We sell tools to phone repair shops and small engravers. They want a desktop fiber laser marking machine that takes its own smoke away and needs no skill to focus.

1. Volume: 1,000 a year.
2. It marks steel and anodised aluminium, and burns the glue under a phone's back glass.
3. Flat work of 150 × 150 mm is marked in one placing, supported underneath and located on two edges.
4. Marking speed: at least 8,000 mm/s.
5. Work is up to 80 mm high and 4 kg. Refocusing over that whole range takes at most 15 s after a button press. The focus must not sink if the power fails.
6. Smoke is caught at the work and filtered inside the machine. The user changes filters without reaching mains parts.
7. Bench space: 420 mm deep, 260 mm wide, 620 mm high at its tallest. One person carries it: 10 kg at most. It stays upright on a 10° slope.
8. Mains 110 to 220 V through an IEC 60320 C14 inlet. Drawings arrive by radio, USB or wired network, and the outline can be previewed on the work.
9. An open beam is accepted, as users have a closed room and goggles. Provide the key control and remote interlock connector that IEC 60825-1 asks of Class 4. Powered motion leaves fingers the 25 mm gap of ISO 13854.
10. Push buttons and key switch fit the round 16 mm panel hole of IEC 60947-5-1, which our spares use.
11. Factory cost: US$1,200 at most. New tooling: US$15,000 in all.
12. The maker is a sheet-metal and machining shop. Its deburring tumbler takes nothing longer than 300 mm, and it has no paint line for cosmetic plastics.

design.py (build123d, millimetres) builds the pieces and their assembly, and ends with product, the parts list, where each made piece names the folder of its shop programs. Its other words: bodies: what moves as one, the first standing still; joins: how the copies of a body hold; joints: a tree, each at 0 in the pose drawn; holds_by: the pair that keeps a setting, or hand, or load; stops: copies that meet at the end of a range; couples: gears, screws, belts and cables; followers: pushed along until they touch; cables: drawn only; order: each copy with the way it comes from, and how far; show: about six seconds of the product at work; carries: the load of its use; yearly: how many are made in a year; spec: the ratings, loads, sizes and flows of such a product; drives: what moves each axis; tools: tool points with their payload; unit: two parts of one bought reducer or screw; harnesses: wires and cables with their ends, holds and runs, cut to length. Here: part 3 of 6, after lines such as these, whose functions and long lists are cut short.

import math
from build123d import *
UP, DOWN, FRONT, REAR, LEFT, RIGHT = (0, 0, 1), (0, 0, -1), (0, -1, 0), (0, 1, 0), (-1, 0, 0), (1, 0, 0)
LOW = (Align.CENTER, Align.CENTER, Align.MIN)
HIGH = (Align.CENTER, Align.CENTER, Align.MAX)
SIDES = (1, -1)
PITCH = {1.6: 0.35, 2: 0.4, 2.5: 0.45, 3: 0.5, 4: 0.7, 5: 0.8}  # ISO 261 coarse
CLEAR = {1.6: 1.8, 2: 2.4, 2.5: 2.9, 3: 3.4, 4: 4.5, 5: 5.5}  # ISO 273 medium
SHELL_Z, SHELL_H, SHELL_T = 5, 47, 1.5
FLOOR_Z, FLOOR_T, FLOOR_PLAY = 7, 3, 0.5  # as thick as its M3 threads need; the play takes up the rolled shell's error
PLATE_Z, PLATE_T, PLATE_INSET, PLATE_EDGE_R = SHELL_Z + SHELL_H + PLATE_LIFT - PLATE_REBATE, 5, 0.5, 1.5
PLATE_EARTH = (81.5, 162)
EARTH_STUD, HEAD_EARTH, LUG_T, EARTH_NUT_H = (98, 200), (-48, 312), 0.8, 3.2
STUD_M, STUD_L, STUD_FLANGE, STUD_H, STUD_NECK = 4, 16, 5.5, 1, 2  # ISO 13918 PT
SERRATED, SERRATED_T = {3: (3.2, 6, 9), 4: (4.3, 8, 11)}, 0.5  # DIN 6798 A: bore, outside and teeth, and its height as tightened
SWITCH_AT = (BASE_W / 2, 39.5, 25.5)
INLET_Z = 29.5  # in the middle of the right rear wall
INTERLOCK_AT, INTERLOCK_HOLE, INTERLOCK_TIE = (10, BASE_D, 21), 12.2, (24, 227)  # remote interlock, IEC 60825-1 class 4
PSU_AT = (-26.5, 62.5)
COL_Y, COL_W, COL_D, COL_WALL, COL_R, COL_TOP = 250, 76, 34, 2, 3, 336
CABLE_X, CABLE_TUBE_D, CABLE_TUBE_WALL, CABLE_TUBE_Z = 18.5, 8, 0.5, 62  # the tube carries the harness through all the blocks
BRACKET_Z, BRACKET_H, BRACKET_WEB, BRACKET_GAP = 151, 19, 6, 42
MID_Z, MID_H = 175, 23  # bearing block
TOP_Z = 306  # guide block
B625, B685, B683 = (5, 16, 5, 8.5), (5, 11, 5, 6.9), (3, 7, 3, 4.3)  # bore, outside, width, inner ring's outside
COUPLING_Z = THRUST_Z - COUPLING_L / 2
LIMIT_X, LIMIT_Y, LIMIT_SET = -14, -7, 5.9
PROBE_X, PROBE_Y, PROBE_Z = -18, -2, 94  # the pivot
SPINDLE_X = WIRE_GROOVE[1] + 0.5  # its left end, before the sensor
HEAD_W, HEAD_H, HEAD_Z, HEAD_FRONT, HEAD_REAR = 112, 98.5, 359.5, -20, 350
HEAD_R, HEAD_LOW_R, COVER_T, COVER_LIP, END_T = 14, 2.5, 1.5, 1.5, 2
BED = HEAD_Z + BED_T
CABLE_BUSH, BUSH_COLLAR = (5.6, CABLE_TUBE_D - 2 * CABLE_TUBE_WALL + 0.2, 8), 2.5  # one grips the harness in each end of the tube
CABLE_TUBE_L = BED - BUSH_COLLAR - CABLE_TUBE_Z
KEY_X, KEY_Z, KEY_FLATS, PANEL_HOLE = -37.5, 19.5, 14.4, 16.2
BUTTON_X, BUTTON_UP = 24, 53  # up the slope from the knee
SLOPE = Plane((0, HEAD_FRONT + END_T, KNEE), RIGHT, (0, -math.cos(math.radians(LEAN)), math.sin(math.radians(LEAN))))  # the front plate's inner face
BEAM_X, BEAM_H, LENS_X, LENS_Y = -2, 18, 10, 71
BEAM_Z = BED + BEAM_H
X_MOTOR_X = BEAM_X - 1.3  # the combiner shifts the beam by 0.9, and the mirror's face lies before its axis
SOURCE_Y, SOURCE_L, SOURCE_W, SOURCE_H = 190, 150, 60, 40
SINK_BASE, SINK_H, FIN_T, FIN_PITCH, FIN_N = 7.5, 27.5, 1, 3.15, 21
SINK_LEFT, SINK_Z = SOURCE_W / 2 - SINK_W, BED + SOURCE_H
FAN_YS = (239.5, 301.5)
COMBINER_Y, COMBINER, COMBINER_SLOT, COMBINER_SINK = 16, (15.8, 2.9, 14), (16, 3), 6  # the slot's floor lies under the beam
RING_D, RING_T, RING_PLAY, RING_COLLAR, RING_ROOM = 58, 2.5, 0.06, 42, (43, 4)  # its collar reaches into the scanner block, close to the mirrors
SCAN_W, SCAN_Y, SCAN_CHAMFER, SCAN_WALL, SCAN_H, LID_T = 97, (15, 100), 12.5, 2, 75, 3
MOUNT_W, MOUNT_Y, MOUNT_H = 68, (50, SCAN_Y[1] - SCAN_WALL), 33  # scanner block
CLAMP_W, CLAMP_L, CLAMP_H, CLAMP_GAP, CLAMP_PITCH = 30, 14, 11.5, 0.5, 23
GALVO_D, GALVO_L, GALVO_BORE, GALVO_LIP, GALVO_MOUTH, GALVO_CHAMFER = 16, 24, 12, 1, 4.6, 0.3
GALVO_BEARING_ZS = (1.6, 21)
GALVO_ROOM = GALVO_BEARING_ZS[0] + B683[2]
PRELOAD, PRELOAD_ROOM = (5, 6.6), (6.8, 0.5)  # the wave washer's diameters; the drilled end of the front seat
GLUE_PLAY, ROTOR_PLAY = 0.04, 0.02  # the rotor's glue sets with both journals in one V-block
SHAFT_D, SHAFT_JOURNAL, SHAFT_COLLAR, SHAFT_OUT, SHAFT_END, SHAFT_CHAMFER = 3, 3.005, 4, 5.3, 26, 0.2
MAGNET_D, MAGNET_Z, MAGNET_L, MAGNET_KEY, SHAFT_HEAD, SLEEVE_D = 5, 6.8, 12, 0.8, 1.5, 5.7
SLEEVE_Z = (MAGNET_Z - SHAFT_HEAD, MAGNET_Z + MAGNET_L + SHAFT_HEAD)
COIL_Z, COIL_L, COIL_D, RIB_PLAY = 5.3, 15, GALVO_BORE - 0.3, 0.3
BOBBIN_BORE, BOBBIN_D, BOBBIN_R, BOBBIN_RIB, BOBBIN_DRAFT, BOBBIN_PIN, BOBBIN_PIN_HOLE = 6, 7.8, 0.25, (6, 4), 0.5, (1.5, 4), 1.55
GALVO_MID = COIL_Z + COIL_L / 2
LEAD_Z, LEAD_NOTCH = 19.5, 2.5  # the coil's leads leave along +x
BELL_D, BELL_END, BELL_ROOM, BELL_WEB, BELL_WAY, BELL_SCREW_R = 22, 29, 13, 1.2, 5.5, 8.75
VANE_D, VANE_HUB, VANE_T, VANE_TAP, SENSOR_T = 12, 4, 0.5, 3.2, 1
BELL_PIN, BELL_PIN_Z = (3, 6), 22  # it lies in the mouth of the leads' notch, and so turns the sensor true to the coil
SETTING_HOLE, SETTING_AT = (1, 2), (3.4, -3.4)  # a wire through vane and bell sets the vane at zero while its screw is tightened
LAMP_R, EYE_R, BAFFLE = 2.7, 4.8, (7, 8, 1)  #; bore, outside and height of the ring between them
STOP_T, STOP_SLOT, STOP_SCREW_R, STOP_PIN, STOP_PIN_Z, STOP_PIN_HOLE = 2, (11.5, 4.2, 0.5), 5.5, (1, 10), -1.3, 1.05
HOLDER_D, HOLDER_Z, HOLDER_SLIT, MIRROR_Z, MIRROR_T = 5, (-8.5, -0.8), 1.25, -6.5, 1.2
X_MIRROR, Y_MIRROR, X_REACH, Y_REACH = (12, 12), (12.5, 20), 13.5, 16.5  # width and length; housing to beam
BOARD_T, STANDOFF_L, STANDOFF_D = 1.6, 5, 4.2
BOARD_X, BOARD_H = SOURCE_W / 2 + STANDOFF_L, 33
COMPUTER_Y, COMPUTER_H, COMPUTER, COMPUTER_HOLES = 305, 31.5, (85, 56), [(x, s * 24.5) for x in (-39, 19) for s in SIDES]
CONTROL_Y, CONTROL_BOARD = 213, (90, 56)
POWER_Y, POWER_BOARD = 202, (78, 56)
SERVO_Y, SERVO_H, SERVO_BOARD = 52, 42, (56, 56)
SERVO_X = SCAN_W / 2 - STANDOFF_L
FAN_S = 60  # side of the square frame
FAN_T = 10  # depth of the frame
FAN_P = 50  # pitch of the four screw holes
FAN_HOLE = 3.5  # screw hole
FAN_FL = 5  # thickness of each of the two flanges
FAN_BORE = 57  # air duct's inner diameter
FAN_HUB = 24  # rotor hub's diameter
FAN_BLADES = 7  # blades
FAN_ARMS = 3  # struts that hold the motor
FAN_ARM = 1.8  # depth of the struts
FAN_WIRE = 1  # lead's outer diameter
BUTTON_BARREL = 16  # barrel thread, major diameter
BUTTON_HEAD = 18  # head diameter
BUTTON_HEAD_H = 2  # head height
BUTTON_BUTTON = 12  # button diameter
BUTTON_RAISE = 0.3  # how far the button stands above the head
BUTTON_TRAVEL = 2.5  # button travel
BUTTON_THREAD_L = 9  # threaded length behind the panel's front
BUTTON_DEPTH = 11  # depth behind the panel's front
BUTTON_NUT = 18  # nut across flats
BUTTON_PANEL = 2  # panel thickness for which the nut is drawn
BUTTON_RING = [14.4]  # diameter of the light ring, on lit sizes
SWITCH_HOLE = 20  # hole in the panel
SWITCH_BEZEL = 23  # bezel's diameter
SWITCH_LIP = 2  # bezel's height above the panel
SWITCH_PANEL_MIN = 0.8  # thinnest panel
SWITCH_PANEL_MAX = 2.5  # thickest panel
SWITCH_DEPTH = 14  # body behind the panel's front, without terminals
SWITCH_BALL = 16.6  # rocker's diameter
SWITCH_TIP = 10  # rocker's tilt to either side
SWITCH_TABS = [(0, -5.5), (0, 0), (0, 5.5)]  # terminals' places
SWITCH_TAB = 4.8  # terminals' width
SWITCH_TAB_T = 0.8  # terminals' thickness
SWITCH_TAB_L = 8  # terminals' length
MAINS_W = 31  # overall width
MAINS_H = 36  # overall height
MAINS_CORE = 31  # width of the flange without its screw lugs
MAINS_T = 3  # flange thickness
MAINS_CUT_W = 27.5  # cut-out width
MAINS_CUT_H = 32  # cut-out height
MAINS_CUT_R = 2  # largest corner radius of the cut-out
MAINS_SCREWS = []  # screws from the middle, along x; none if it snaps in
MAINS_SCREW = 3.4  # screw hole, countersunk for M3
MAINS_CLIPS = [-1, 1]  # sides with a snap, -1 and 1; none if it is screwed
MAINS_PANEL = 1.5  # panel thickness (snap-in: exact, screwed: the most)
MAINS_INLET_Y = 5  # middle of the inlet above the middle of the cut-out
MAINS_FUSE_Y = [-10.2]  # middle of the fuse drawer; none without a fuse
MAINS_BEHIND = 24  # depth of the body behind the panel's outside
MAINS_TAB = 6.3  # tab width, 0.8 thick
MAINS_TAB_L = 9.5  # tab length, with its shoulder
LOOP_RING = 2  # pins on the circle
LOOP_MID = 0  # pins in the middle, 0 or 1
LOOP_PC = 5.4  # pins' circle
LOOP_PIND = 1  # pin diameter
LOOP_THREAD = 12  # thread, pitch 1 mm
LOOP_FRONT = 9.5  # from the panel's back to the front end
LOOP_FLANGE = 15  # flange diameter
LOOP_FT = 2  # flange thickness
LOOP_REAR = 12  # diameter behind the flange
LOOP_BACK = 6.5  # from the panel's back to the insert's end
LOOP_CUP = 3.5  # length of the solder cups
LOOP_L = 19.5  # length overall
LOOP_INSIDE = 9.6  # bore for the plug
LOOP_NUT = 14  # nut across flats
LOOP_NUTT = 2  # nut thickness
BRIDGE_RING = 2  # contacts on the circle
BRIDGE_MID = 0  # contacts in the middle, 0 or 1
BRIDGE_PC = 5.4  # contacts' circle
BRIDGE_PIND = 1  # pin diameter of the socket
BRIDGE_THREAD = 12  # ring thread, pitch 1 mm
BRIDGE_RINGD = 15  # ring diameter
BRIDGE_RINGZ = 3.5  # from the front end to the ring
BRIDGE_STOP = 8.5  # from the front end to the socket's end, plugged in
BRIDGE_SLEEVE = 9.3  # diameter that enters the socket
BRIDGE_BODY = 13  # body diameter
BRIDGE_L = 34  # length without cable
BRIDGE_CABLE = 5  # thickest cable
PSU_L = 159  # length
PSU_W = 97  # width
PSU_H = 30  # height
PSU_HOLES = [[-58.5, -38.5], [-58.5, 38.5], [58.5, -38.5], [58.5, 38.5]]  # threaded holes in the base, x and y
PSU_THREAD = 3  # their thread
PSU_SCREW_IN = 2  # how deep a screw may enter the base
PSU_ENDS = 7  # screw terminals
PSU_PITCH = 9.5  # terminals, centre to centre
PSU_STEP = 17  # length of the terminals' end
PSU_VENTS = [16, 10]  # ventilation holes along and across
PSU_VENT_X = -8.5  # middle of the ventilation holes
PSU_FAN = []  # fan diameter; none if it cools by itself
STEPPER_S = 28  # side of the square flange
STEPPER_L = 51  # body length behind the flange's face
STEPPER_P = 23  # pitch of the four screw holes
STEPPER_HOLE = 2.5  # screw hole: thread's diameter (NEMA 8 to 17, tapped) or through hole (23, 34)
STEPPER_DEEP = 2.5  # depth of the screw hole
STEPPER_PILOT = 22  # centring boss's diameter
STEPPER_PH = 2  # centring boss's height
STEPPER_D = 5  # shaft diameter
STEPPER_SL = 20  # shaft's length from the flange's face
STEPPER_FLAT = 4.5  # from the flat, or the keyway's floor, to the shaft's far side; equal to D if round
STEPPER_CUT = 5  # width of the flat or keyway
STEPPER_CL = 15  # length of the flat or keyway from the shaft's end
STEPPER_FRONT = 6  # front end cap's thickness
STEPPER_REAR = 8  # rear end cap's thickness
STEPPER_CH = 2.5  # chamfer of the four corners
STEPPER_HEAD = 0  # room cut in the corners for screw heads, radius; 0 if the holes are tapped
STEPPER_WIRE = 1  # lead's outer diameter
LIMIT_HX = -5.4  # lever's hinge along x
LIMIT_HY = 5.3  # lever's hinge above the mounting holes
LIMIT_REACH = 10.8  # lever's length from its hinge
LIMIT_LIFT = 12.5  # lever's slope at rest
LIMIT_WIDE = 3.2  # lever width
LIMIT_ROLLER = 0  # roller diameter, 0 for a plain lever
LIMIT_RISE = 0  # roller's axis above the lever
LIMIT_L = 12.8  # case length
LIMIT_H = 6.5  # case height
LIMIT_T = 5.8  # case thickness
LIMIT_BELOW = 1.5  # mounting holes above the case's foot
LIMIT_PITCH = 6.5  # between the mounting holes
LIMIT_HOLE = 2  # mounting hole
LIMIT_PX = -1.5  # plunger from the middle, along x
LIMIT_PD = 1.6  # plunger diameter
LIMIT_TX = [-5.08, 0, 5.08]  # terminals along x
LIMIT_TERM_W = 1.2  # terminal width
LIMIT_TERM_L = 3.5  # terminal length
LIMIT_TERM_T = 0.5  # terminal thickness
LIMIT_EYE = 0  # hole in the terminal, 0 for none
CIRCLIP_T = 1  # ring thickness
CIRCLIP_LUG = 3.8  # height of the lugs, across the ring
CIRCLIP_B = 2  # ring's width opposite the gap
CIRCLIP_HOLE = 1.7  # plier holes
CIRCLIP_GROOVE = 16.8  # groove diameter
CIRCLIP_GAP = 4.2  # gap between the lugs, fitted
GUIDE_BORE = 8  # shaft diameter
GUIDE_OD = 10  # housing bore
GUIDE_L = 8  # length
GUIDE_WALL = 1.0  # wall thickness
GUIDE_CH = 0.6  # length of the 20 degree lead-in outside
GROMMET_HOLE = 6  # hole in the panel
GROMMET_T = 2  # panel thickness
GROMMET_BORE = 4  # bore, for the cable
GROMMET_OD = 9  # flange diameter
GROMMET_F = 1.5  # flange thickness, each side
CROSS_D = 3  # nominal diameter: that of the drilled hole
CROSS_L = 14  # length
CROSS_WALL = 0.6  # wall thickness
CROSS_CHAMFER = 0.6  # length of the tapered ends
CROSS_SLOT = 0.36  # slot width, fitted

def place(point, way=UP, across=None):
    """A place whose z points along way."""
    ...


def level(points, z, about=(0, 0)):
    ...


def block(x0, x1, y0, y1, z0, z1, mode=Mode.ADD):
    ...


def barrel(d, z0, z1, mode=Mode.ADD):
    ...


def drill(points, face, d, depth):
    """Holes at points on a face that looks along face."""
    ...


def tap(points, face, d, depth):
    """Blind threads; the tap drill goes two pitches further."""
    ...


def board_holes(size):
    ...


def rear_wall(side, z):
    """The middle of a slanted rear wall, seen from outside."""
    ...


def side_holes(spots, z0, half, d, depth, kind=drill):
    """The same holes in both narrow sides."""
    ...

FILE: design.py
# Galvanometer


def make_galvo_housing():
    """Soft steel: it closes the magnet's flux."""
    with BuildPart() as housing:
        barrel(GALVO_D, 0, GALVO_L)
        chamfer(housing.edges().group_by(Axis.Z)[0], GALVO_CHAMFER)
        barrel(GALVO_MOUTH, 0, GALVO_LIP, Mode.SUBTRACT)  # a sleeve backs the inner ring here while the rotor is pressed in
        barrel(PRELOAD_ROOM[0], GALVO_LIP, GALVO_ROOM, Mode.SUBTRACT)
        barrel(B683[1], GALVO_LIP + PRELOAD_ROOM[1], GALVO_ROOM, Mode.SUBTRACT)  # H7 for bearing 683
        barrel(GALVO_BORE, GALVO_ROOM, GALVO_L, Mode.SUBTRACT)
        side_holes([(0, GALVO_MID)], 0, GALVO_D / 2, BOBBIN_PIN_HOLE, GALVO_D / 2)
        with BuildSketch(Plane.YZ):
            with Locations((0, GALVO_L)):
                SlotCenterToCenter(2 * (GALVO_L - LEAD_Z), LEAD_NOTCH, rotation=90)
        extrude(amount=GALVO_D, mode=Mode.SUBTRACT)
        tap([(0, s * STOP_SCREW_R, 0) for s in SIDES], DOWN, 1.6, 3.1)
    return housing.part


def make_galvo_bell():
    """Rear bearing seat and the room of the position sensor, in matt carbon black paint, which is dark to infrared too."""
    seat = GALVO_BEARING_ZS[1]
    with BuildPart() as bell:
        barrel(GALVO_BORE - GLUE_PLAY, seat, GALVO_L)
        chamfer(bell.edges().group_by(Axis.Z)[0], GALVO_CHAMFER)
        barrel(BELL_D, GALVO_L, BELL_END)
        barrel(B683[1], seat, seat + B683[2], Mode.SUBTRACT)  # H7 for bearing 683
        barrel(BELL_WAY, seat, BELL_END, Mode.SUBTRACT)
        barrel(BELL_ROOM, GALVO_L + BELL_WEB, BELL_END, Mode.SUBTRACT)
        drill([(0, s * BELL_SCREW_R, BELL_END) for s in SIDES], UP, 1.6, BELL_END - GALVO_L)
        drill([(BELL_SCREW_R, 0, BELL_END)], UP, BELL_PIN[0], BELL_END - GALVO_L)
        drill([(*SETTING_AT, GALVO_L + BELL_WEB)], UP, *SETTING_HOLE)
    return bell.part


def racetrack(long, wide):
    with BuildSketch(Plane.YZ) as track:
        with Locations((0, GALVO_MID)):
            SlotOverall(long, wide, rotation=90)
    return track.sketch


def bobbin_bore(side):
    """One half, drafted from the middle."""
    with BuildPart() as core:
        with BuildSketch(Plane((0, 0, GALVO_MID), RIGHT, (0, 0, side))):
            Circle(BOBBIN_BORE / 2)
        extrude(amount=COIL_L / 2, taper=-BOBBIN_DRAFT)
    return core.part


def make_galvo_bobbin():
    """A tube with a rib for each lobe of the winding; pulled along x."""
    with BuildPart() as bobbin:
        for s in SIDES:
            extrude(racetrack(*BOBBIN_RIB), s * GALVO_BORE / 2, taper=BOBBIN_DRAFT)
        barrel(COIL_D, COIL_Z, COIL_Z + COIL_L, Mode.INTERSECT)
        barrel(BOBBIN_D, COIL_Z, COIL_Z + COIL_L)
        fillet(bobbin.edges(Select.NEW), BOBBIN_R)
        add([bobbin_bore(s) for s in SIDES], mode=Mode.SUBTRACT)
        side_holes([(0, GALVO_MID)], 0, GALVO_D / 2, BOBBIN_PIN_HOLE, (GALVO_D - BOBBIN_D) / 2)
    return bobbin.part


def make_galvo_coil():
    """One self-bonding wire, wound in two saddle-shaped lobes round the bobbin's ribs under the cheeks of a steel former, and baked solid before they come off."""
    with BuildPart() as coil:
        extrude(racetrack(COIL_L, GALVO_BORE), GALVO_BORE, both=True)
        barrel(COIL_D, 0, GALVO_L, Mode.INTERSECT)
        barrel(BOBBIN_D + GLUE_PLAY, 0, GALVO_L, Mode.SUBTRACT)
        extrude(racetrack(*[size + RIB_PLAY for size in BOBBIN_RIB]), GALVO_BORE, both=True, mode=Mode.SUBTRACT)
    return coil.part


def make_galvo_magnet():
    """Cut with its grain along y, square to the step that keys it to the output shaft; magnetised in the finished rotor."""
    with BuildPart() as magnet:
        barrel(MAGNET_D - ROTOR_PLAY, MAGNET_Z, MAGNET_Z + MAGNET_L)
        block(-MAGNET_D, MAGNET_D, -ROTOR_PLAY, MAGNET_D, MAGNET_Z, MAGNET_Z + MAGNET_KEY + 0.2, Mode.SUBTRACT)
    return magnet.part


def make_galvo_sleeve():
    with BuildPart() as sleeve:
        barrel(SLEEVE_D, *SLEEVE_Z)
        barrel(MAGNET_D, *SLEEVE_Z, Mode.SUBTRACT)
    return sleeve.part


def make_galvo_output_shaft():
    with BuildPart() as shaft:
        barrel(SHAFT_D - GLUE_PLAY, -SHAFT_OUT, GALVO_ROOM)
        chamfer(shaft.edges().group_by(Axis.Z)[0], SHAFT_CHAMFER)
        barrel(SHAFT_JOURNAL, GALVO_LIP, GALVO_ROOM)  # m5 for bearing 683
        barrel(SHAFT_COLLAR, GALVO_ROOM, MAGNET_Z)
        barrel(MAGNET_D - ROTOR_PLAY, SLEEVE_Z[0], MAGNET_Z + MAGNET_KEY)
        block(-MAGNET_D, MAGNET_D, -MAGNET_D, 0, MAGNET_Z, MAGNET_Z + MAGNET_KEY, Mode.SUBTRACT)  # key for the magnet
        drill([(SHAFT_D / 2, 0, STOP_PIN_Z)], RIGHT, STOP_PIN_HOLE, SHAFT_D)
    return shaft.part


def make_galvo_rear_shaft():
    start = MAGNET_Z + MAGNET_L
    with BuildPart() as shaft:
        barrel(SHAFT_D - GLUE_PLAY, start, SHAFT_END)
        chamfer(shaft.edges().group_by(Axis.Z)[-1], SHAFT_CHAMFER)
        barrel(SHAFT_JOURNAL, start, GALVO_L)  # m5 for bearing 683
        barrel(SHAFT_COLLAR, start, GALVO_BEARING_ZS[1])
        barrel(MAGNET_D - ROTOR_PLAY, start, SLEEVE_Z[1])
        tap([(0, 0, SHAFT_END)], UP, 1.6, VANE_TAP)
    return shaft.part


def make_galvo_stop():
    with BuildPart() as stop:
        with BuildSketch():
            Circle(GALVO_D / 2 - 0.2)
            RectangleRounded(*STOP_SLOT, mode=Mode.SUBTRACT)
            Circle(HOLDER_D / 2 + 0.4, mode=Mode.SUBTRACT)
            with Locations(*[(0, s * STOP_SCREW_R) for s in SIDES]):
                Circle(CLEAR[1.6] / 2, mode=Mode.SUBTRACT)
        extrude(amount=-STOP_T)
    return stop.part


def make_galvo_vane():
    with BuildPart() as vane:
        with BuildSketch():
            Circle(VANE_D / 2)
            for corner in (Align.MIN, Align.MAX):
                Rectangle(VANE_D, VANE_D, align=(corner, corner), mode=Mode.SUBTRACT)
            Circle(VANE_HUB / 2)
            Circle(CLEAR[1.6] / 2, mode=Mode.SUBTRACT)
            with Locations(SETTING_AT):
                Circle(SETTING_HOLE[0] / 2, mode=Mode.SUBTRACT)
        extrude(amount=VANE_T)
    return vane.part


def make_sensor_board():
    with BuildPart() as board:
        barrel(BELL_D, 0, SENSOR_T)
        drill([(0, s * BELL_SCREW_R, 0) for s in SIDES], DOWN, CLEAR[1.6], SENSOR_T)
    return board.part


def make_sensor_baffle():
    """It keeps the LEDs' direct light off the photodiodes."""
    return make_ring(*BAFFLE)


def make_mirror_holder():
    with BuildPart() as holder:
        barrel(HOLDER_D, *HOLDER_Z)
        barrel(SHAFT_D, *HOLDER_Z, Mode.SUBTRACT)
        block(-HOLDER_D, HOLDER_D, -HOLDER_SLIT / 2, HOLDER_SLIT / 2, HOLDER_Z[0], MIRROR_Z, Mode.SUBTRACT)
        block(-HOLDER_D, HOLDER_D, -STOP_PIN_HOLE / 2, STOP_PIN_HOLE / 2, STOP_PIN_Z - STOP_PIN[0] / 2, HOLDER_Z[1], Mode.SUBTRACT)  # it sits on the stop pin, which keys the mirror
    return holder.part


def make_mirror(size):
    with BuildPart() as glass:
        with BuildSketch(Plane.XZ) as face:
            with Locations((0, MIRROR_Z)):
                Rectangle(*size, align=(Align.CENTER, Align.MAX))
            chamfer(face.vertices(), 2.5)
        extrude(amount=MIRROR_T / 2, both=True)
    return glass.part


# Standard parts


def key_socket(af, top, depth):
    with BuildSketch(Plane.XY.offset(top)) as socket:
        RegularPolygon(af / 2, 6, major_radius=False)
    extrude(socket.sketch, -depth, mode=Mode.SUBTRACT)


def make_cap_screw(d, long):
    """ISO 4762."""
    head, key = {1.6: (3, 1.5), 2.5: (4.5, 2), 3: (5.5, 2.5), 4: (7, 3), 5: (8.5, 4)}[d]
    with BuildPart() as screw:
        barrel(head, 0, d)
        chamfer(screw.edges().group_by(Axis.Z)[-1], 0.08 * d)
        barrel(d, -long, 0)
        key_socket(key, d, 0.55 * d)
    return screw.part


def make_button_screw(d, long):
    """ISO 7380."""
    with BuildPart() as screw:
        with BuildSketch(Plane.XZ):
            with BuildLine():
                Polyline((0.38 * d, 0.55 * d), (0, 0.55 * d), (0, -long), (d / 2, -long), (d / 2, 0), (0.95 * d, 0), (0.95 * d, 0.08 * d))
                RadiusArc((0.38 * d, 0.55 * d), (0.95 * d, 0.08 * d), d)
            make_face()
        revolve(axis=Axis.Z)
        key_socket({2.5: 1.5, 3: 2, 4: 2.5, 5: 3}[d], 0.55 * d, 0.35 * d)
    return screw.part


def make_flat_screw(d, long):
    """ISO 10642."""
    with BuildPart() as screw:
        Cone(d / 2, 1.12 * d, 0.62 * d, align=HIGH)
        barrel(d, -long, 0)
        key_socket({2.5: 1.5, 3: 2, 4: 2.5}[d], 0, 0.4 * d)
    return screw.part


def make_set_screw(d, long):
    """ISO 4026."""
    with BuildPart() as screw:
        barrel(d, -long, 0)
        chamfer(screw.edges().group_by(Axis.Z)[0], 0.12 * d)
        key_socket(d / 2, 0, d / 2)
    return screw.part


def make_pin(d, long):
    with BuildPart() as pin:
        barrel(d, 0, long)
        chamfer(pin.edges().filter_by(GeomType.CIRCLE), 0.08 * d)
    return pin.part


def make_ring(bore, outside, high):
    with BuildPart() as ring:
        barrel(outside, 0, high)
        barrel(bore, 0, high, Mode.SUBTRACT)
    return ring.part


def make_o_ring(bore, cord):
    with BuildPart() as ring:
        Torus((bore + cord) / 2, cord / 2)
    return ring.part


def make_serrated_washer(d):
    bore, outside, teeth = SERRATED[d]
    with BuildPart() as washer:
        add(make_ring(bore, outside, SERRATED_T))
        with PolarLocations(outside / 2, teeth):
            Box((outside - bore) / 2, 0.25, SERRATED_T, align=LOW, mode=Mode.SUBTRACT)
    return washer.part


def make_weld_stud():
    with BuildPart() as stud:
        barrel(STUD_FLANGE, 0, STUD_H)
        barrel(STUD_M - 0.66 * PITCH[STUD_M], 0, STUD_NECK)  # the rolled thread runs out here
        barrel(STUD_M, STUD_NECK, STUD_L)
        chamfer(stud.edges().group_by(Axis.Z)[-1], 0.6 * PITCH[STUD_M])
    return stud.part


def make_cross_pin():
    """ISO 8752, as pressed in; the slot faces -y."""
    with BuildPart() as pin:
        barrel(CROSS_D, -CROSS_L, 0)
        chamfer(pin.edges().filter_by(GeomType.CIRCLE), CROSS_CHAMFER, 0.5 * CROSS_WALL)
        barrel(CROSS_D - 2 * CROSS_WALL, -CROSS_L, 0, Mode.SUBTRACT)
        block(-CROSS_SLOT / 2, CROSS_SLOT / 2, -CROSS_D, 0, -CROSS_L, 0, Mode.SUBTRACT)
    return pin.part


def make_inner_ring(bearing):
    return make_ring(bearing[0], bearing[3], bearing[2])


def make_outer_ring(bearing):
    """With its two shields, which lie below the faces."""
    bore, outside, wide, inner = bearing
    with BuildPart() as ring:
        barrel(outside, 0, wide)
        barrel(outside - inner + bore, 0, wide, Mode.SUBTRACT)
        barrel(outside, 0.2, wide - 0.2)
        barrel(inner + 0.2, 0, wide, Mode.SUBTRACT)
    return ring.part


def make_nut(d, af, high):
    with BuildPart() as nut:
        with BuildSketch():
            RegularPolygon(af / 2, 6, major_radius=False)
            Circle(d / 2, mode=Mode.SUBTRACT)
        extrude(amount=high)
    return nut.part


def make_lock_nut(d, af, hexagon, high):
    with BuildPart() as nut:
        add(make_nut(d, af, hexagon))
        with Locations((0, 0, hexagon)):
            Cone(0.47 * af, 0.4 * af, high - hexagon, align=LOW)  # round the nylon insert
        barrel(d, 0, high, Mode.SUBTRACT)
    return nut.part


# Bought units


def make_fan_frame():
    with BuildPart() as frame:
        with BuildSketch(Plane.XY, Plane.XY.offset(FAN_T - FAN_FL)):
            RectangleRounded(FAN_S, FAN_S, (FAN_S - FAN_P) * 0.42)
        extrude(amount=FAN_FL)
        with Locations((0, 0, FAN_T / 2)):
            Cylinder(FAN_S / 2 - 0.2, FAN_T)
            Cylinder(FAN_BORE / 2, FAN_T, mode=Mode.SUBTRACT)
        with Locations((0, 0, FAN_ARM / 2)):
            Cylinder(FAN_HUB / 2, FAN_ARM)  # motor's base, with the circuit board inside
        reach = (FAN_BORE + 1 - FAN_HUB) / 2 + 1
        for k in range(FAN_ARMS):
            with Locations(Location((0, 0, 0), (0, 0, 360 / FAN_ARMS * k - 90)) * Location((FAN_HUB / 2 - 1 + reach / 2, 0, FAN_ARM / 2))):
                Box(reach, 2 * FAN_WIRE + 1.4, FAN_ARM)
        with Locations(*[(x, y, FAN_T / 2) for x in (-FAN_P / 2, FAN_P / 2) for y in (-FAN_P / 2, FAN_P / 2)]):
            Cylinder(FAN_HOLE / 2, FAN_T, mode=Mode.SUBTRACT)
        with Locations((0, -FAN_HUB / 2 + 1 - FAN_S / 2, FAN_WIRE / 2)):
            Box(2 * FAN_WIRE + 0.1, FAN_S, FAN_WIRE + 0.1, mode=Mode.SUBTRACT)  # the leads' channel, out through the flange
    return frame.part


def make_fan_rotor():
    low, high = FAN_ARM + 0.4, FAN_T - 0.5
    tall, tip = high - low - 0.8, FAN_BORE / 2 - 0.012 * FAN_S - 0.1
    with BuildPart() as blade:
        for r, lean in ((FAN_HUB / 2 - 0.6, 48), (tip + 2, 28)):
            c, s = math.cos(math.radians(lean)), math.sin(math.radians(lean))
            half = tall / s / 2 * 0.94
            with BuildSketch(Plane((r, 0, (low + high) / 2), (0, c, s), (1, 0, 0))):
                with BuildLine():
                    ThreePointArc((-half, 0), (0, half * 0.14 + 0.5 + FAN_S / 150), (half, 0))
                    ThreePointArc((half, 0), (0, half * 0.14), (-half, 0))
                make_face()
        loft()
        with Locations((0, 0, (low + high) / 2)):
            Cylinder(tip, high - low, mode=Mode.INTERSECT)
    with BuildPart() as rotor:
        with Locations((0, 0, (low + high) / 2)):
            Cylinder(FAN_HUB / 2, high - low)
        fillet(rotor.edges().group_by(Axis.Z)[-1], FAN_HUB * 0.04)
        for k in range(FAN_BLADES):
            add(blade.part.rotate(Axis.Z, 360 / FAN_BLADES * k))
    return rotor.part


def make_button_body():
    with BuildPart() as body:
        with Locations((0, 0, BUTTON_HEAD_H / 2)):
            Cylinder(BUTTON_HEAD / 2, BUTTON_HEAD_H)
        chamfer(body.edges().sort_by(Axis.Z)[-1], 0.8)
        with Locations((0, 0, -BUTTON_THREAD_L / 2)):
            Cylinder(BUTTON_BARREL / 2, BUTTON_THREAD_L)
        with Locations((0, 0, -BUTTON_DEPTH / 2)):
            Cylinder(BUTTON_BARREL / 2 - 1, BUTTON_DEPTH)  # plastic switch block
        for ring in BUTTON_RING:  # light ring round the button
            with Locations((0, 0, BUTTON_HEAD_H)):
                Cylinder(ring / 2, 0.5, mode=Mode.SUBTRACT)
        with Locations((0, 0, BUTTON_HEAD_H - 2.6 - BUTTON_TRAVEL)):
            Cylinder(BUTTON_BUTTON / 2 + 0.1, 9, align=(Align.CENTER, Align.CENTER, Align.MIN), mode=Mode.SUBTRACT)
    return body.part


def make_button_button():
    with BuildPart() as button:
        with Locations((0, 0, BUTTON_HEAD_H - 2.5)):
            Cylinder(BUTTON_BUTTON / 2, 2.5 + BUTTON_RAISE, align=(Align.CENTER, Align.CENTER, Align.MIN))
        fillet(button.edges().sort_by(Axis.Z)[-1], 0.25)
    return button.part


def make_button_nut():
    with BuildPart() as nut:
        with BuildSketch(Plane.XY.offset(-BUTTON_PANEL)):
            RegularPolygon(BUTTON_NUT / 2, 6, major_radius=False)
            Circle(BUTTON_BARREL / 2 + 0.04, mode=Mode.SUBTRACT)
        extrude(amount=-3)
    return nut.part


def make_switch_body():
    r, down = SWITCH_HOLE / 2 - 0.15, (Align.CENTER, Align.CENTER, Align.MAX)
    with BuildPart() as body:
        Cylinder(SWITCH_BEZEL / 2, SWITCH_LIP, align=(Align.CENTER, Align.CENTER, Align.MIN))
        fillet(body.edges().group_by(Axis.Z)[-1], SWITCH_LIP / 2)
        Cylinder(r, SWITCH_DEPTH, align=down)
        with BuildSketch(Plane.XZ):
            for s in (-1, 1):
                with BuildLine():
                    Polyline((s * (r - 1), -SWITCH_PANEL_MIN), (s * r, -SWITCH_PANEL_MIN), (s * (r + 0.9), -SWITCH_PANEL_MAX - 0.5), (s * (r - 0.2), -SWITCH_DEPTH + 1), (s * (r - 1), -SWITCH_DEPTH + 1), close=True)
                make_face()
        extrude(amount=2.5, both=True)  # the sprung wings, slanted to bear on a thin or a thick panel
        Sphere(SWITCH_BALL / 2 + 0.2, mode=Mode.SUBTRACT)  # the seat that the rocker tips in
        with Locations(*[(x, y, 0.5 - SWITCH_DEPTH) for x, y in SWITCH_TABS]):
            Box(SWITCH_TAB, SWITCH_TAB_T, SWITCH_TAB_L + 0.5, align=down)
        with Locations(*[Location((x, y, 3 - SWITCH_DEPTH - SWITCH_TAB_L), (90, 0, 0)) for x, y in SWITCH_TABS]):
            Cylinder(SWITCH_TAB / 6, 2, mode=Mode.SUBTRACT)
    return body.part

def make_switch_rocker():
    r, up = SWITCH_BALL / 2, SWITCH_LIP - 0.2
    with BuildPart() as rocker:
        with Locations(Location((0, 0, 0), (SWITCH_TIP, 0, 0))):
            Sphere(r)  # a ball cut to a rocker, so that it tips in its seat without a gap
            with Locations((0, 0, -r / 2)):
                Box(2 * r, 2 * r, r, align=(Align.CENTER, Align.CENTER, Align.MAX), mode=Mode.SUBTRACT)
            for side, align in ((1, Align.MIN), (-1, Align.MAX)):
                with Locations(Location((0, 0, up), (side * SWITCH_TIP, 0, 0))):
                    Box(3 * r, 3 * r, 2 * r, align=(Align.CENTER, align, Align.MIN), mode=Mode.SUBTRACT)
            with Locations(Location((0, 0, up), (SWITCH_TIP, 0, 0))):
                with Locations((0, r / 2, 0)):
                    Box(r / 12, r / 3, 0.4, mode=Mode.SUBTRACT)  # I
            with Locations(Location((0, 0, up), (-SWITCH_TIP, 0, 0))):
                with Locations((0, -r / 2, 0)):
                    Torus(r / 6, r / 24, mode=Mode.SUBTRACT)  # O
    return rocker.part


def make_mains_inlet():
    floor = MAINS_T - 16.5  # the pins stand on it
    with BuildPart() as inlet:
        with BuildSketch():
            RectangleRounded(MAINS_CORE, MAINS_H, 2)
            for x in MAINS_SCREWS:
                with Locations((x, 0)):
                    Circle(MAINS_W / 2 - abs(x))
            make_hull()
        extrude(amount=MAINS_T)
        with BuildSketch():
            RectangleRounded(MAINS_CUT_W - 0.4, MAINS_CUT_H - 0.4, MAINS_CUT_R + 0.3)
        extrude(amount=-MAINS_BEHIND)
        with BuildSketch(Plane.XY.offset(MAINS_T)):
            with Locations((0, MAINS_INLET_Y)):
                Polygon((-12.3, -8.3), (12.3, -8.3), (12.3, 3.3), (7.3, 8.3), (-7.3, 8.3), (-12.3, 3.3), align=None)
        extrude(amount=-16.5, mode=Mode.SUBTRACT)
        with Locations((-7, MAINS_INLET_Y - 2, floor - 0.5), (7, MAINS_INLET_Y - 2, floor - 0.5), (0, MAINS_INLET_Y + 2, floor - 0.5)):
            Box(2, 4, 15.5, align=(Align.CENTER, Align.CENTER, Align.MIN))
        with Locations((-7, MAINS_INLET_Y - 2, -MAINS_BEHIND), (7, MAINS_INLET_Y - 2, -MAINS_BEHIND), (0, MAINS_INLET_Y + 2, -MAINS_BEHIND)):
            Box(0.8, MAINS_TAB, 2 * MAINS_TAB_L)
        for x in MAINS_SCREWS:
            with Locations((x, 0, MAINS_T)):
                CounterSinkHole(MAINS_SCREW / 2, 3.2)
        for side in MAINS_CLIPS:  # snaps that spring out behind the panel
            with BuildSketch(Plane.XZ):
                Polygon((side * (MAINS_CUT_W / 2 - 0.5), -MAINS_PANEL - 0.1), (side * (MAINS_CUT_W / 2 + 1), -MAINS_PANEL - 0.1), (side * (MAINS_CUT_W / 2 - 0.5), -MAINS_PANEL - 7), align=None)
            extrude(amount=4, both=True)
        for y in MAINS_FUSE_Y:
            with BuildSketch(Plane.XY.offset(MAINS_T)):
                with Locations((0, y)):
                    Rectangle(24, 8)
                    Rectangle(23, 7, mode=Mode.SUBTRACT)
                with Locations((0, y + 3)):
                    Rectangle(7, 2)  # notch to pull the drawer out
            extrude(amount=-1.5, mode=Mode.SUBTRACT)
    return inlet.part


def make_loop_shell():
    with BuildPart() as shell:
        with BuildSketch(Plane.XY.offset(-LOOP_BACK)):
            Circle(LOOP_REAR / 2)
        extrude(amount=LOOP_BACK)
        with BuildSketch(Plane.XY.offset(-LOOP_FT)):
            Circle(LOOP_FLANGE / 2)
        extrude(amount=LOOP_FT)
        with BuildSketch():
            Circle(LOOP_THREAD / 2)
        extrude(amount=LOOP_FRONT)
        chamfer(shell.faces().sort_by(Axis.Z)[-1].edges(), 0.4)
        Cylinder(LOOP_INSIDE / 2, 3 * LOOP_L, mode=Mode.SUBTRACT)
        with Locations((0, LOOP_INSIDE / 2, 0)):  # the slot for the plug's key
            Box(2.2, 1.2, LOOP_FRONT + 1, align=(Align.CENTER, Align.CENTER, Align.MIN), mode=Mode.SUBTRACT)
    return shell.part


def make_loop_insert():
    with BuildPart() as insert:
        with Locations((0, 0, -LOOP_BACK)):
            Cylinder(LOOP_INSIDE / 2 - 0.03, LOOP_BACK + 1, align=(Align.CENTER, Align.CENTER, Align.MIN))
        with PolarLocations(LOOP_PC / 2, LOOP_RING, start_angle=90 + 180 / LOOP_RING):
            Cylinder(LOOP_PIND / 2 + 0.03, 3 * LOOP_L, mode=Mode.SUBTRACT)
        if LOOP_MID:
            Cylinder(LOOP_PIND / 2 + 0.03, 3 * LOOP_L, mode=Mode.SUBTRACT)
    return insert.part


def make_loop_pins():
    with BuildPart() as pins:
        with BuildSketch(Plane.XY.offset(-LOOP_BACK - LOOP_CUP)) as ends:
            with PolarLocations(LOOP_PC / 2, LOOP_RING, start_angle=90 + 180 / LOOP_RING):
                Circle(LOOP_PIND / 2)
            if LOOP_MID:
                Circle(LOOP_PIND / 2)
        extrude(amount=LOOP_L - 2)
        chamfer(pins.faces().group_by(Axis.Z)[-1].edges(), 0.2 * LOOP_PIND)
        with BuildSketch(Plane.XY.offset(-LOOP_BACK - LOOP_CUP)):  # hollow ends for the solder
            with PolarLocations(LOOP_PC / 2, LOOP_RING, start_angle=90 + 180 / LOOP_RING):
                Circle(0.32 * LOOP_PIND)
            if LOOP_MID:
                Circle(0.32 * LOOP_PIND)
        extrude(amount=LOOP_CUP - 0.5, mode=Mode.SUBTRACT)
    return pins.part


def make_loop_nut():
    with BuildPart() as nut:
        with BuildSketch(Plane.XY.offset(2)):
            RegularPolygon(LOOP_NUT / 2, 6, major_radius=False)
            Circle(LOOP_THREAD / 2 + 0.04, mode=Mode.SUBTRACT)
        extrude(amount=LOOP_NUTT)
    return nut.part


def make_bridge_body():
    back = BRIDGE_STOP + 3.7
    with BuildPart() as body:
        Cylinder(BRIDGE_SLEEVE / 2, back, align=(Align.CENTER, Align.CENTER, Align.MIN))
        with Locations((0, 0, BRIDGE_STOP + 0.2)):  # keeps the ring on
            Cylinder(BRIDGE_SLEEVE / 2 + 0.7, 1.3, align=(Align.CENTER, Align.CENTER, Align.MIN))
        with Locations((0, BRIDGE_SLEEVE / 2 - 0.2, 0)):  # the key
            Box(1.8, 0.9, BRIDGE_STOP, align=(Align.CENTER, Align.CENTER, Align.MIN))
        with BuildSketch(Plane.XZ):
            Polygon((0, back), (BRIDGE_BODY / 2, back), (BRIDGE_BODY / 2, BRIDGE_L - 11), (BRIDGE_CABLE / 2 + 2, BRIDGE_L - 8), (BRIDGE_CABLE / 2 + 2, BRIDGE_L), (0, BRIDGE_L), align=None)
        revolve(axis=Axis.Z)
        with Locations((0, 0, BRIDGE_L - 3.5)):  # the cable clamp: two ears, drawn together by two screws
            Box(BRIDGE_BODY, 5, 5)
            Box(BRIDGE_BODY + 1, 1.2, 8, mode=Mode.SUBTRACT)
        with Locations(*[Location((s * (BRIDGE_BODY / 2 - 1.6), -2.5, BRIDGE_L - 3.5), (90, 0, 0)) for s in (-1, 1)]):
            Cylinder(1.5, 1.2, align=(Align.CENTER, Align.CENTER, Align.MIN))
        with Locations(*[(s * (BRIDGE_BODY / 2 - 1.6), -3.7, BRIDGE_L - 3.5) for s in (-1, 1)]):
            Box(3, 1.2, 0.6, mode=Mode.SUBTRACT)
        Cylinder(BRIDGE_CABLE / 2, 3 * BRIDGE_L, mode=Mode.SUBTRACT)
        Cylinder(BRIDGE_SLEEVE / 2 - 0.7, back, align=(Align.CENTER, Align.CENTER, Align.MIN), mode=Mode.SUBTRACT)
    return body.part


def make_bridge_ring():
    with BuildPart() as ring:
        with BuildSketch(Plane.XY.offset(BRIDGE_RINGZ)):
            Circle(BRIDGE_RINGD / 2)
            with PolarLocations(BRIDGE_RINGD / 2, 30):  # the grip
                Rectangle(0.7, 0.8, mode=Mode.SUBTRACT)
        extrude(amount=BRIDGE_STOP + 3.6 - BRIDGE_RINGZ)
        Cylinder(BRIDGE_THREAD / 2 + 0.04, BRIDGE_STOP + 1.6, align=(Align.CENTER, Align.CENTER, Align.MIN), mode=Mode.SUBTRACT)
        Cylinder(BRIDGE_SLEEVE / 2 + 0.1, 3 * BRIDGE_L, mode=Mode.SUBTRACT)
    return ring.part


def make_bridge_insert():
    with BuildPart() as insert:
        with BuildSketch(Plane.XY.offset(0.4)):
            Circle(BRIDGE_SLEEVE / 2 - 0.73)
            with PolarLocations(BRIDGE_PC / 2, BRIDGE_RING, start_angle=90 + 180 / BRIDGE_RING):
                Circle(BRIDGE_PIND / 2 + 0.38, mode=Mode.SUBTRACT)
            if BRIDGE_MID:
                Circle(BRIDGE_PIND / 2 + 0.38, mode=Mode.SUBTRACT)
        extrude(amount=BRIDGE_STOP + 2)
    return insert.part


def make_bridge_contacts():
    with BuildPart() as contacts:
        for size, mode, depth in ((BRIDGE_PIND / 2 + 0.35, Mode.ADD, BRIDGE_STOP + 2), (BRIDGE_PIND / 2 + 0.03, Mode.SUBTRACT, BRIDGE_STOP)):
            with BuildSketch(Plane.XY.offset(0.6)):
                with PolarLocations(BRIDGE_PC / 2, BRIDGE_RING, start_angle=90 + 180 / BRIDGE_RING):
                    Circle(size)
                if BRIDGE_MID:
                    Circle(size)
            extrude(amount=depth, mode=mode)
    return contacts.part


def make_psu_supply():
    edge = PSU_L / 2 - PSU_STEP  # the cover ends here, the terminals begin
    side = -PSU_W / 2 + 3 + PSU_ENDS * PSU_PITCH / 2  # middle of the terminals
    low = Align.CENTER, Align.CENTER, Align.MIN
    with BuildPart() as supply:
        with Locations((-PSU_STEP / 2, 0, 0)):
            Box(PSU_L - PSU_STEP, PSU_W, PSU_H, align=low)
        Box(PSU_L, PSU_W, 1.5, align=low)
        with Locations((edge + PSU_STEP / 2 - 1, side, 0)):
            Box(PSU_STEP - 2, PSU_ENDS * PSU_PITCH + 1.5, PSU_H - 13, align=low)
        with Locations(*[(edge + PSU_STEP / 2 - 1, side + (k - PSU_ENDS / 2) * PSU_PITCH, 0) for k in range(PSU_ENDS + 1)]):
            Box(PSU_STEP - 2, 1.5, PSU_H - 5, align=low)
        with Locations(*[(edge + PSU_STEP / 2, side + (k + 0.5 - PSU_ENDS / 2) * PSU_PITCH, PSU_H - 13) for k in range(PSU_ENDS)]):
            Cylinder(PSU_PITCH * 0.35, 2.5, align=low)  # terminal screws
        with Locations(*[(edge + PSU_STEP / 2, side + (k + 0.5 - PSU_ENDS / 2) * PSU_PITCH, PSU_H - 10.5) for k in range(PSU_ENDS)]):
            Box(PSU_PITCH * 0.6, 1, 1.6, mode=Mode.SUBTRACT)
        with Locations(Location((edge, PSU_W / 2 - 5, PSU_H / 2), (0, 90, 0))):
            Cylinder(2.5, 4, align=low)  # trims the output voltage
        with Locations((PSU_VENT_X, 0, PSU_H)):
            with GridLocations(8, 8, *PSU_VENTS):
                Cylinder(2.5, 2, mode=Mode.SUBTRACT)
        for fan in PSU_FAN:
            with BuildSketch(Plane.XY.offset(PSU_H)):
                with Locations((-PSU_L / 2 + fan / 2 + 8, 0)):
                    for r in (1, 0.78, 0.56):
                        Circle(r * fan / 2)
                        Circle(r * fan / 2 - 4, mode=Mode.SUBTRACT)
                    Rectangle(fan, 3, mode=Mode.SUBTRACT)
                    Rectangle(3, fan, mode=Mode.SUBTRACT)
            extrude(amount=-1, mode=Mode.SUBTRACT)
        with Locations(*[(x, y, 0) for x, y in PSU_HOLES]):
            Cylinder(PSU_THREAD / 2, PSU_SCREW_IN, align=low, mode=Mode.SUBTRACT)
    return supply.part


def make_psu_terminal_cover():
    edge = PSU_L / 2 - PSU_STEP
    with BuildPart() as cover:
        with Locations((edge + 0.3, -PSU_W / 2 + 3 + PSU_ENDS * PSU_PITCH / 2, PSU_H - 0.5)):
            Box(PSU_STEP - 0.3, PSU_ENDS * PSU_PITCH + 1.5, 1.2, align=(Align.MIN, Align.CENTER, Align.MAX))
        with Locations((PSU_L / 2, -PSU_W / 2 + 3 + PSU_ENDS * PSU_PITCH / 2, PSU_H - 0.5)):
            Box(1.2, PSU_ENDS * PSU_PITCH + 1.5, 7, align=(Align.MAX, Align.CENTER, Align.MAX))
    return cover.part


def stepper_helper(top, tall):
    """A length of the body behind the flange, with room for the screw heads."""
    with BuildPart() as block:
        with Locations((0, 0, top - tall / 2)):
            Box(STEPPER_S, STEPPER_S, tall)
        chamfer(block.edges().filter_by(Axis.Z), STEPPER_CH)
        if STEPPER_HEAD:
            for a in (45, 135, 225, 315):
                with Locations(Location((0, 0, 0), (0, 0, a)) * Location((STEPPER_P * 0.7071, 0, top - tall / 2))):
                    Cylinder(STEPPER_HEAD, tall, mode=Mode.SUBTRACT)
                    Box(STEPPER_S, 2 * STEPPER_HEAD, tall, align=(Align.MIN, Align.CENTER, Align.CENTER), mode=Mode.SUBTRACT)
    return block.part


def make_stepper_caps():
    with BuildPart() as caps:
        with Locations((0, 0, -STEPPER_FRONT / 2)):
            Box(STEPPER_S, STEPPER_S, STEPPER_FRONT)
        chamfer(caps.edges().filter_by(Axis.Z), STEPPER_CH)
        with Locations((0, 0, STEPPER_PH / 2)):
            Cylinder(STEPPER_PILOT / 2, STEPPER_PH)
        with Locations((0, 0, STEPPER_PH)):
            Hole(STEPPER_D / 2 + 0.1, STEPPER_PH + STEPPER_FRONT - 1)
            CounterBoreHole(STEPPER_D / 2 + 0.1, STEPPER_D * 0.9, 0.6, STEPPER_PH + 1)  # shallow recess in front of the bearing
        with Locations(*[(x, y, 0) for x in (-STEPPER_P / 2, STEPPER_P / 2) for y in (-STEPPER_P / 2, STEPPER_P / 2)]):
            Hole(STEPPER_HOLE / 2, STEPPER_DEEP)
        add(stepper_helper(STEPPER_REAR - STEPPER_L, STEPPER_REAR))
        with Locations((0, -STEPPER_S / 2, STEPPER_REAR * 0.6 - STEPPER_L)):
            Box(4 * STEPPER_WIRE + 1.5, 4, STEPPER_WIRE + 1.5, mode=Mode.SUBTRACT)  # where the leads come out
        if not STEPPER_HEAD:
            with Locations(*[(x, y, -STEPPER_L + 0.6) for x in (-STEPPER_P / 2, STEPPER_P / 2) for y in (-STEPPER_P / 2, STEPPER_P / 2)]):
                Cylinder((STEPPER_S - STEPPER_P) / 4, 1.2, mode=Mode.SUBTRACT)  # the case screws' heads lie in these
    return caps.part


def make_stepper_stator():
    return stepper_helper(-STEPPER_FRONT, STEPPER_L - STEPPER_FRONT - STEPPER_REAR)


def make_stepper_shaft():
    low = 1.2 - STEPPER_FRONT
    with BuildPart() as shaft:
        with Locations((0, 0, (STEPPER_SL + low) / 2)):
            Cylinder(STEPPER_D / 2, STEPPER_SL - low)
        chamfer(shaft.edges().group_by(Axis.Z)[-1], 0.06 * STEPPER_D)
        if STEPPER_FLAT < STEPPER_D:
            with Locations((0, STEPPER_FLAT - STEPPER_D / 2, STEPPER_SL - STEPPER_CL / 2)):
                Box(STEPPER_CUT, STEPPER_D, STEPPER_CL, align=(Align.CENTER, Align.MIN, Align.CENTER), mode=Mode.SUBTRACT)
    return shaft.part


def make_limit_case():
    top = LIMIT_H - LIMIT_BELOW
    with BuildPart() as case:
        with Locations((0, top - LIMIT_H / 2, LIMIT_T / 2)):
            Box(LIMIT_L, LIMIT_H, LIMIT_T)
        chamfer(case.edges().filter_by(Axis.Z), 0.4)
        with Locations((-LIMIT_PITCH / 2, 0, LIMIT_T / 2), (LIMIT_PITCH / 2, 0, LIMIT_T / 2)):
            Cylinder(LIMIT_HOLE / 2, LIMIT_T, mode=Mode.SUBTRACT)
        with Locations((LIMIT_PX, top - 1.4, LIMIT_T / 2)):
            Box(LIMIT_PD + 0.9, 2.8, LIMIT_PD + 0.1, mode=Mode.SUBTRACT)  # the plunger's guide
        with Locations((LIMIT_HX, LIMIT_HY, LIMIT_T / 2)):
            Cylinder(0.65, LIMIT_WIDE + 0.2, mode=Mode.SUBTRACT)  # groove for the lever's hinge
        with BuildSketch(Plane.XY.offset(LIMIT_T - 1.2)):
            with Locations((0, top - LIMIT_H / 2)):
                Rectangle(LIMIT_L, LIMIT_H)
                Rectangle(LIMIT_L - 0.4, LIMIT_H - 0.4, mode=Mode.SUBTRACT)
        extrude(amount=0.15, mode=Mode.SUBTRACT)  # joint of case and cover
    return case.part


def make_limit_lever():
    under = (LIMIT_PX - LIMIT_HX) * math.tan(math.radians(LIMIT_LIFT)) + LIMIT_HY  # the lever's height over the plunger
    foot = LIMIT_H - LIMIT_BELOW - 1
    with BuildPart() as lever:
        with Locations(Location((LIMIT_HX, LIMIT_HY, LIMIT_T / 2), (0, 0, LIMIT_LIFT))):
            Cylinder(0.6, LIMIT_WIDE)  # rolled end, the hinge
            with Locations((LIMIT_REACH / 2, 0, 0)):
                Box(LIMIT_REACH, 0.3, LIMIT_WIDE)
            if LIMIT_ROLLER:
                with Locations((LIMIT_REACH, LIMIT_RISE / 2 + 0.3, LIMIT_WIDE / 2 - 0.15), (LIMIT_REACH, LIMIT_RISE / 2 + 0.3, 0.15 - LIMIT_WIDE / 2)):
                    Box(2, LIMIT_RISE + 0.9, 0.3)  # ears
                with Locations((LIMIT_REACH, LIMIT_RISE, 0)):
                    Cylinder(LIMIT_ROLLER / 2, LIMIT_WIDE - 0.6)
                    Cylinder(0.6, LIMIT_WIDE + 0.4)
        with Locations(Location((LIMIT_PX, (under - 0.1 + foot) / 2, LIMIT_T / 2), (90, 0, 0))):
            Cylinder(LIMIT_PD / 2, under - 0.1 - foot)  # the plunger, which follows the lever
    return lever.part


def make_limit_terminals():
    with BuildPart() as tabs:
        with Locations(*[(x, -LIMIT_BELOW - LIMIT_TERM_L / 2, LIMIT_T / 2) for x in LIMIT_TX]):
            Box(LIMIT_TERM_T, LIMIT_TERM_L, LIMIT_TERM_W)
        if LIMIT_EYE:
            with Locations(*[Location((x, -LIMIT_BELOW - LIMIT_TERM_L + 2.2, LIMIT_T / 2), (0, 90, 0)) for x in LIMIT_TX]):
                Cylinder(LIMIT_EYE / 2, 2, mode=Mode.SUBTRACT)
    return tabs.part


def make_circlip_ring():
    outer = CIRCLIP_GROOVE / 2  # it presses on the groove's floor
    reach, across = outer - CIRCLIP_LUG + CIRCLIP_HOLE, CIRCLIP_GAP / 2 + CIRCLIP_HOLE  # a plier hole from the middle of the ring, and of the gap
    turn = math.asin(across / reach)
    with BuildPart() as ring:
        with BuildSketch() as flat:
            Circle(outer + CIRCLIP_B)
            with Locations((0, -0.2 * CIRCLIP_B)):
                Circle(outer - 0.8 * CIRCLIP_B, mode=Mode.SUBTRACT)  # off centre: the ring thins towards its lugs
            with Locations(Location((0, 0, 0), (0, 0, math.degrees(turn)))):
                with Locations((-CIRCLIP_GAP / 4, -outer)):
                    Rectangle(2 * CIRCLIP_HOLE + CIRCLIP_GAP / 2, 2 * CIRCLIP_LUG)
            mirror(about=Plane.YZ)
            Circle(outer, mode=Mode.INTERSECT)
            Rectangle(CIRCLIP_GAP, 2 * outer, align=(Align.CENTER, Align.MAX), mode=Mode.SUBTRACT)
            fillet(flat.vertices(), 0.2 * CIRCLIP_B)
            with Locations(*[(side * across, -reach * math.cos(turn)) for side in (-1, 1)]):
                Circle(CIRCLIP_HOLE / 2, mode=Mode.SUBTRACT)  # for the pliers
        extrude(amount=CIRCLIP_T)
    return ring.part


def make_guide_bush():
    lead = GUIDE_CH * math.tan(math.radians(20))
    with BuildPart() as bush:
        Cylinder(GUIDE_OD / 2, GUIDE_L, align=(Align.CENTER, Align.CENTER, Align.MIN))
        chamfer(bush.edges().filter_by(GeomType.CIRCLE), GUIDE_CH, lead, reference=bush.faces().filter_by(GeomType.CYLINDER)[0])
        Cylinder(GUIDE_BORE / 2, 3 * GUIDE_L, mode=Mode.SUBTRACT)
        chamfer(bush.edges().filter_by(GeomType.CIRCLE).filter_by(lambda e: abs(e.radius - GUIDE_BORE / 2) < 0.01), 0.2 * GUIDE_WALL)
        with Locations((0, -GUIDE_OD / 2, 0)):
            Box(0.1 + 0.008 * GUIDE_OD, GUIDE_OD, 3 * GUIDE_L, mode=Mode.SUBTRACT)  # the joint
    return bush.part


def make_grommet(skin=0):
    with BuildPart() as grommet:
        with Locations((0, 0, GROMMET_F / 2), (0, 0, -GROMMET_T - GROMMET_F / 2)):
            Cylinder(GROMMET_OD / 2, GROMMET_F)
        fillet(grommet.edges(), 0.4 * GROMMET_F)
        barrel(GROMMET_HOLE, -GROMMET_T, 0)  # the groove that the panel sits in
        barrel(GROMMET_BORE, -GROMMET_T - GROMMET_F, GROMMET_F - skin, Mode.SUBTRACT)
    return grommet.part


# Places

AXIS = (0, COL_Y)
FAN_TOP = SINK_Z + SINK_H + FAN_T
SUPPLY_SEATS = [place(p, DOWN) for p in level(PSU_HOLES, FLOOR_Z, PSU_AT)]
EARTH_SEATS = [place((*PLATE_EARTH, PLATE_Z), DOWN), Pos(*HEAD_EARTH, BED)]  # a serrated washer under each lug bites through the anodising
SWITCH_PLACE = place(SWITCH_AT, RIGHT)
INLET_PLACE = rear_wall(1, INLET_Z).location
INTERLOCK_PLACE = place(INTERLOCK_AT, REAR, LEFT) * Pos(0, 0, -SHELL_T)
BRIDGE_PLACE = INTERLOCK_PLACE * Pos(0, 0, LOOP_FRONT - BRIDGE_STOP)
SLOPE_PLACE = Pos(0, 0, HEAD_Z) * SLOPE.location
BUTTON_PLACES = [SLOPE_PLACE * Pos(-s * BUTTON_X, BUTTON_UP, END_T) for s in SIDES]  # focus, start
KEY_PLACE = place((KEY_X, HEAD_REAR, HEAD_Z + KEY_Z), REAR)
FAN_PLACES = [place((0, y, FAN_TOP), DOWN, REAR) for y in FAN_YS]  # they blow upward
MOTOR_PLACE = place((*AXIS, BRACKET_Z), UP, FRONT)
HUB_PLACES = [place((*AXIS, COUPLING_Z), DOWN, REAR), place((*AXIS, COUPLING_Z))]
BUSH_PLACES = [place((CABLE_X, COL_Y, CABLE_TUBE_Z + CABLE_TUBE_L - CABLE_BUSH[2])), place((CABLE_X, COL_Y, CABLE_TUBE_Z + CABLE_BUSH[2]), DOWN)]
LIMIT_PLACES = [place((LIMIT_X, COL_Y + LIMIT_Y - LIMIT_T, z), REAR, tip) for z, tip in ((MID_Z + MID_H - LIMIT_SET, LEFT), (TOP_Z + LIMIT_SET, RIGHT))]
PROBE_PIVOT = (PROBE_X, COL_Y + PROBE_Y, PROBE_Z)
SPINDLE_PLACE = place((SPINDLE_X, *PROBE_PIVOT[1:]), RIGHT)
GALVOS = [place((X_MOTOR_X, LENS_Y, BEAM_Z + X_REACH), UP, (1, -1, 0)), place((LENS_X, LENS_Y - Y_REACH, BEAM_Z), FRONT, (-1, 0, 1))]  # X, Y
CLAMPS = [place((X_MOTOR_X, LENS_Y, BED + MOUNT_H + CLAMP_L / 2), UP, LEFT), place((LENS_X, MOUNT_Y[0] - CLAMP_L / 2, BEAM_Z), FRONT, UP)]
SERVO_PLACES = [place((s * SERVO_X, SERVO_Y, BED + SERVO_H), (-s, 0, 0), (0, -s, 0)) for s in SIDES]
CONTROL_PLACE = place((BOARD_X, CONTROL_Y, BED + BOARD_H), RIGHT)
POWER_PLACE = place((SINK_LEFT - STANDOFF_L, POWER_Y, BED + BOARD_H), LEFT, FRONT)
COMPUTER_PLACE = place((BOARD_X, COMPUTER_Y, BED + COMPUTER_H), RIGHT)
BOARD_FIXINGS = [at * Pos(*hole) for at, size in ((SERVO_PLACES[0], SERVO_BOARD), (SERVO_PLACES[1], SERVO_BOARD), (CONTROL_PLACE, CONTROL_BOARD), (POWER_PLACE, POWER_BOARD)) for hole in board_holes(size)]
COMBINER_AT = (BEAM_X, SCAN_Y[1] + COMBINER_Y)
EXPANDER_PLACE = place((BEAM_X, SOURCE_Y, BEAM_Z), FRONT)
LENS_PLACE = Pos(LENS_X, LENS_Y, BED - RING_T)
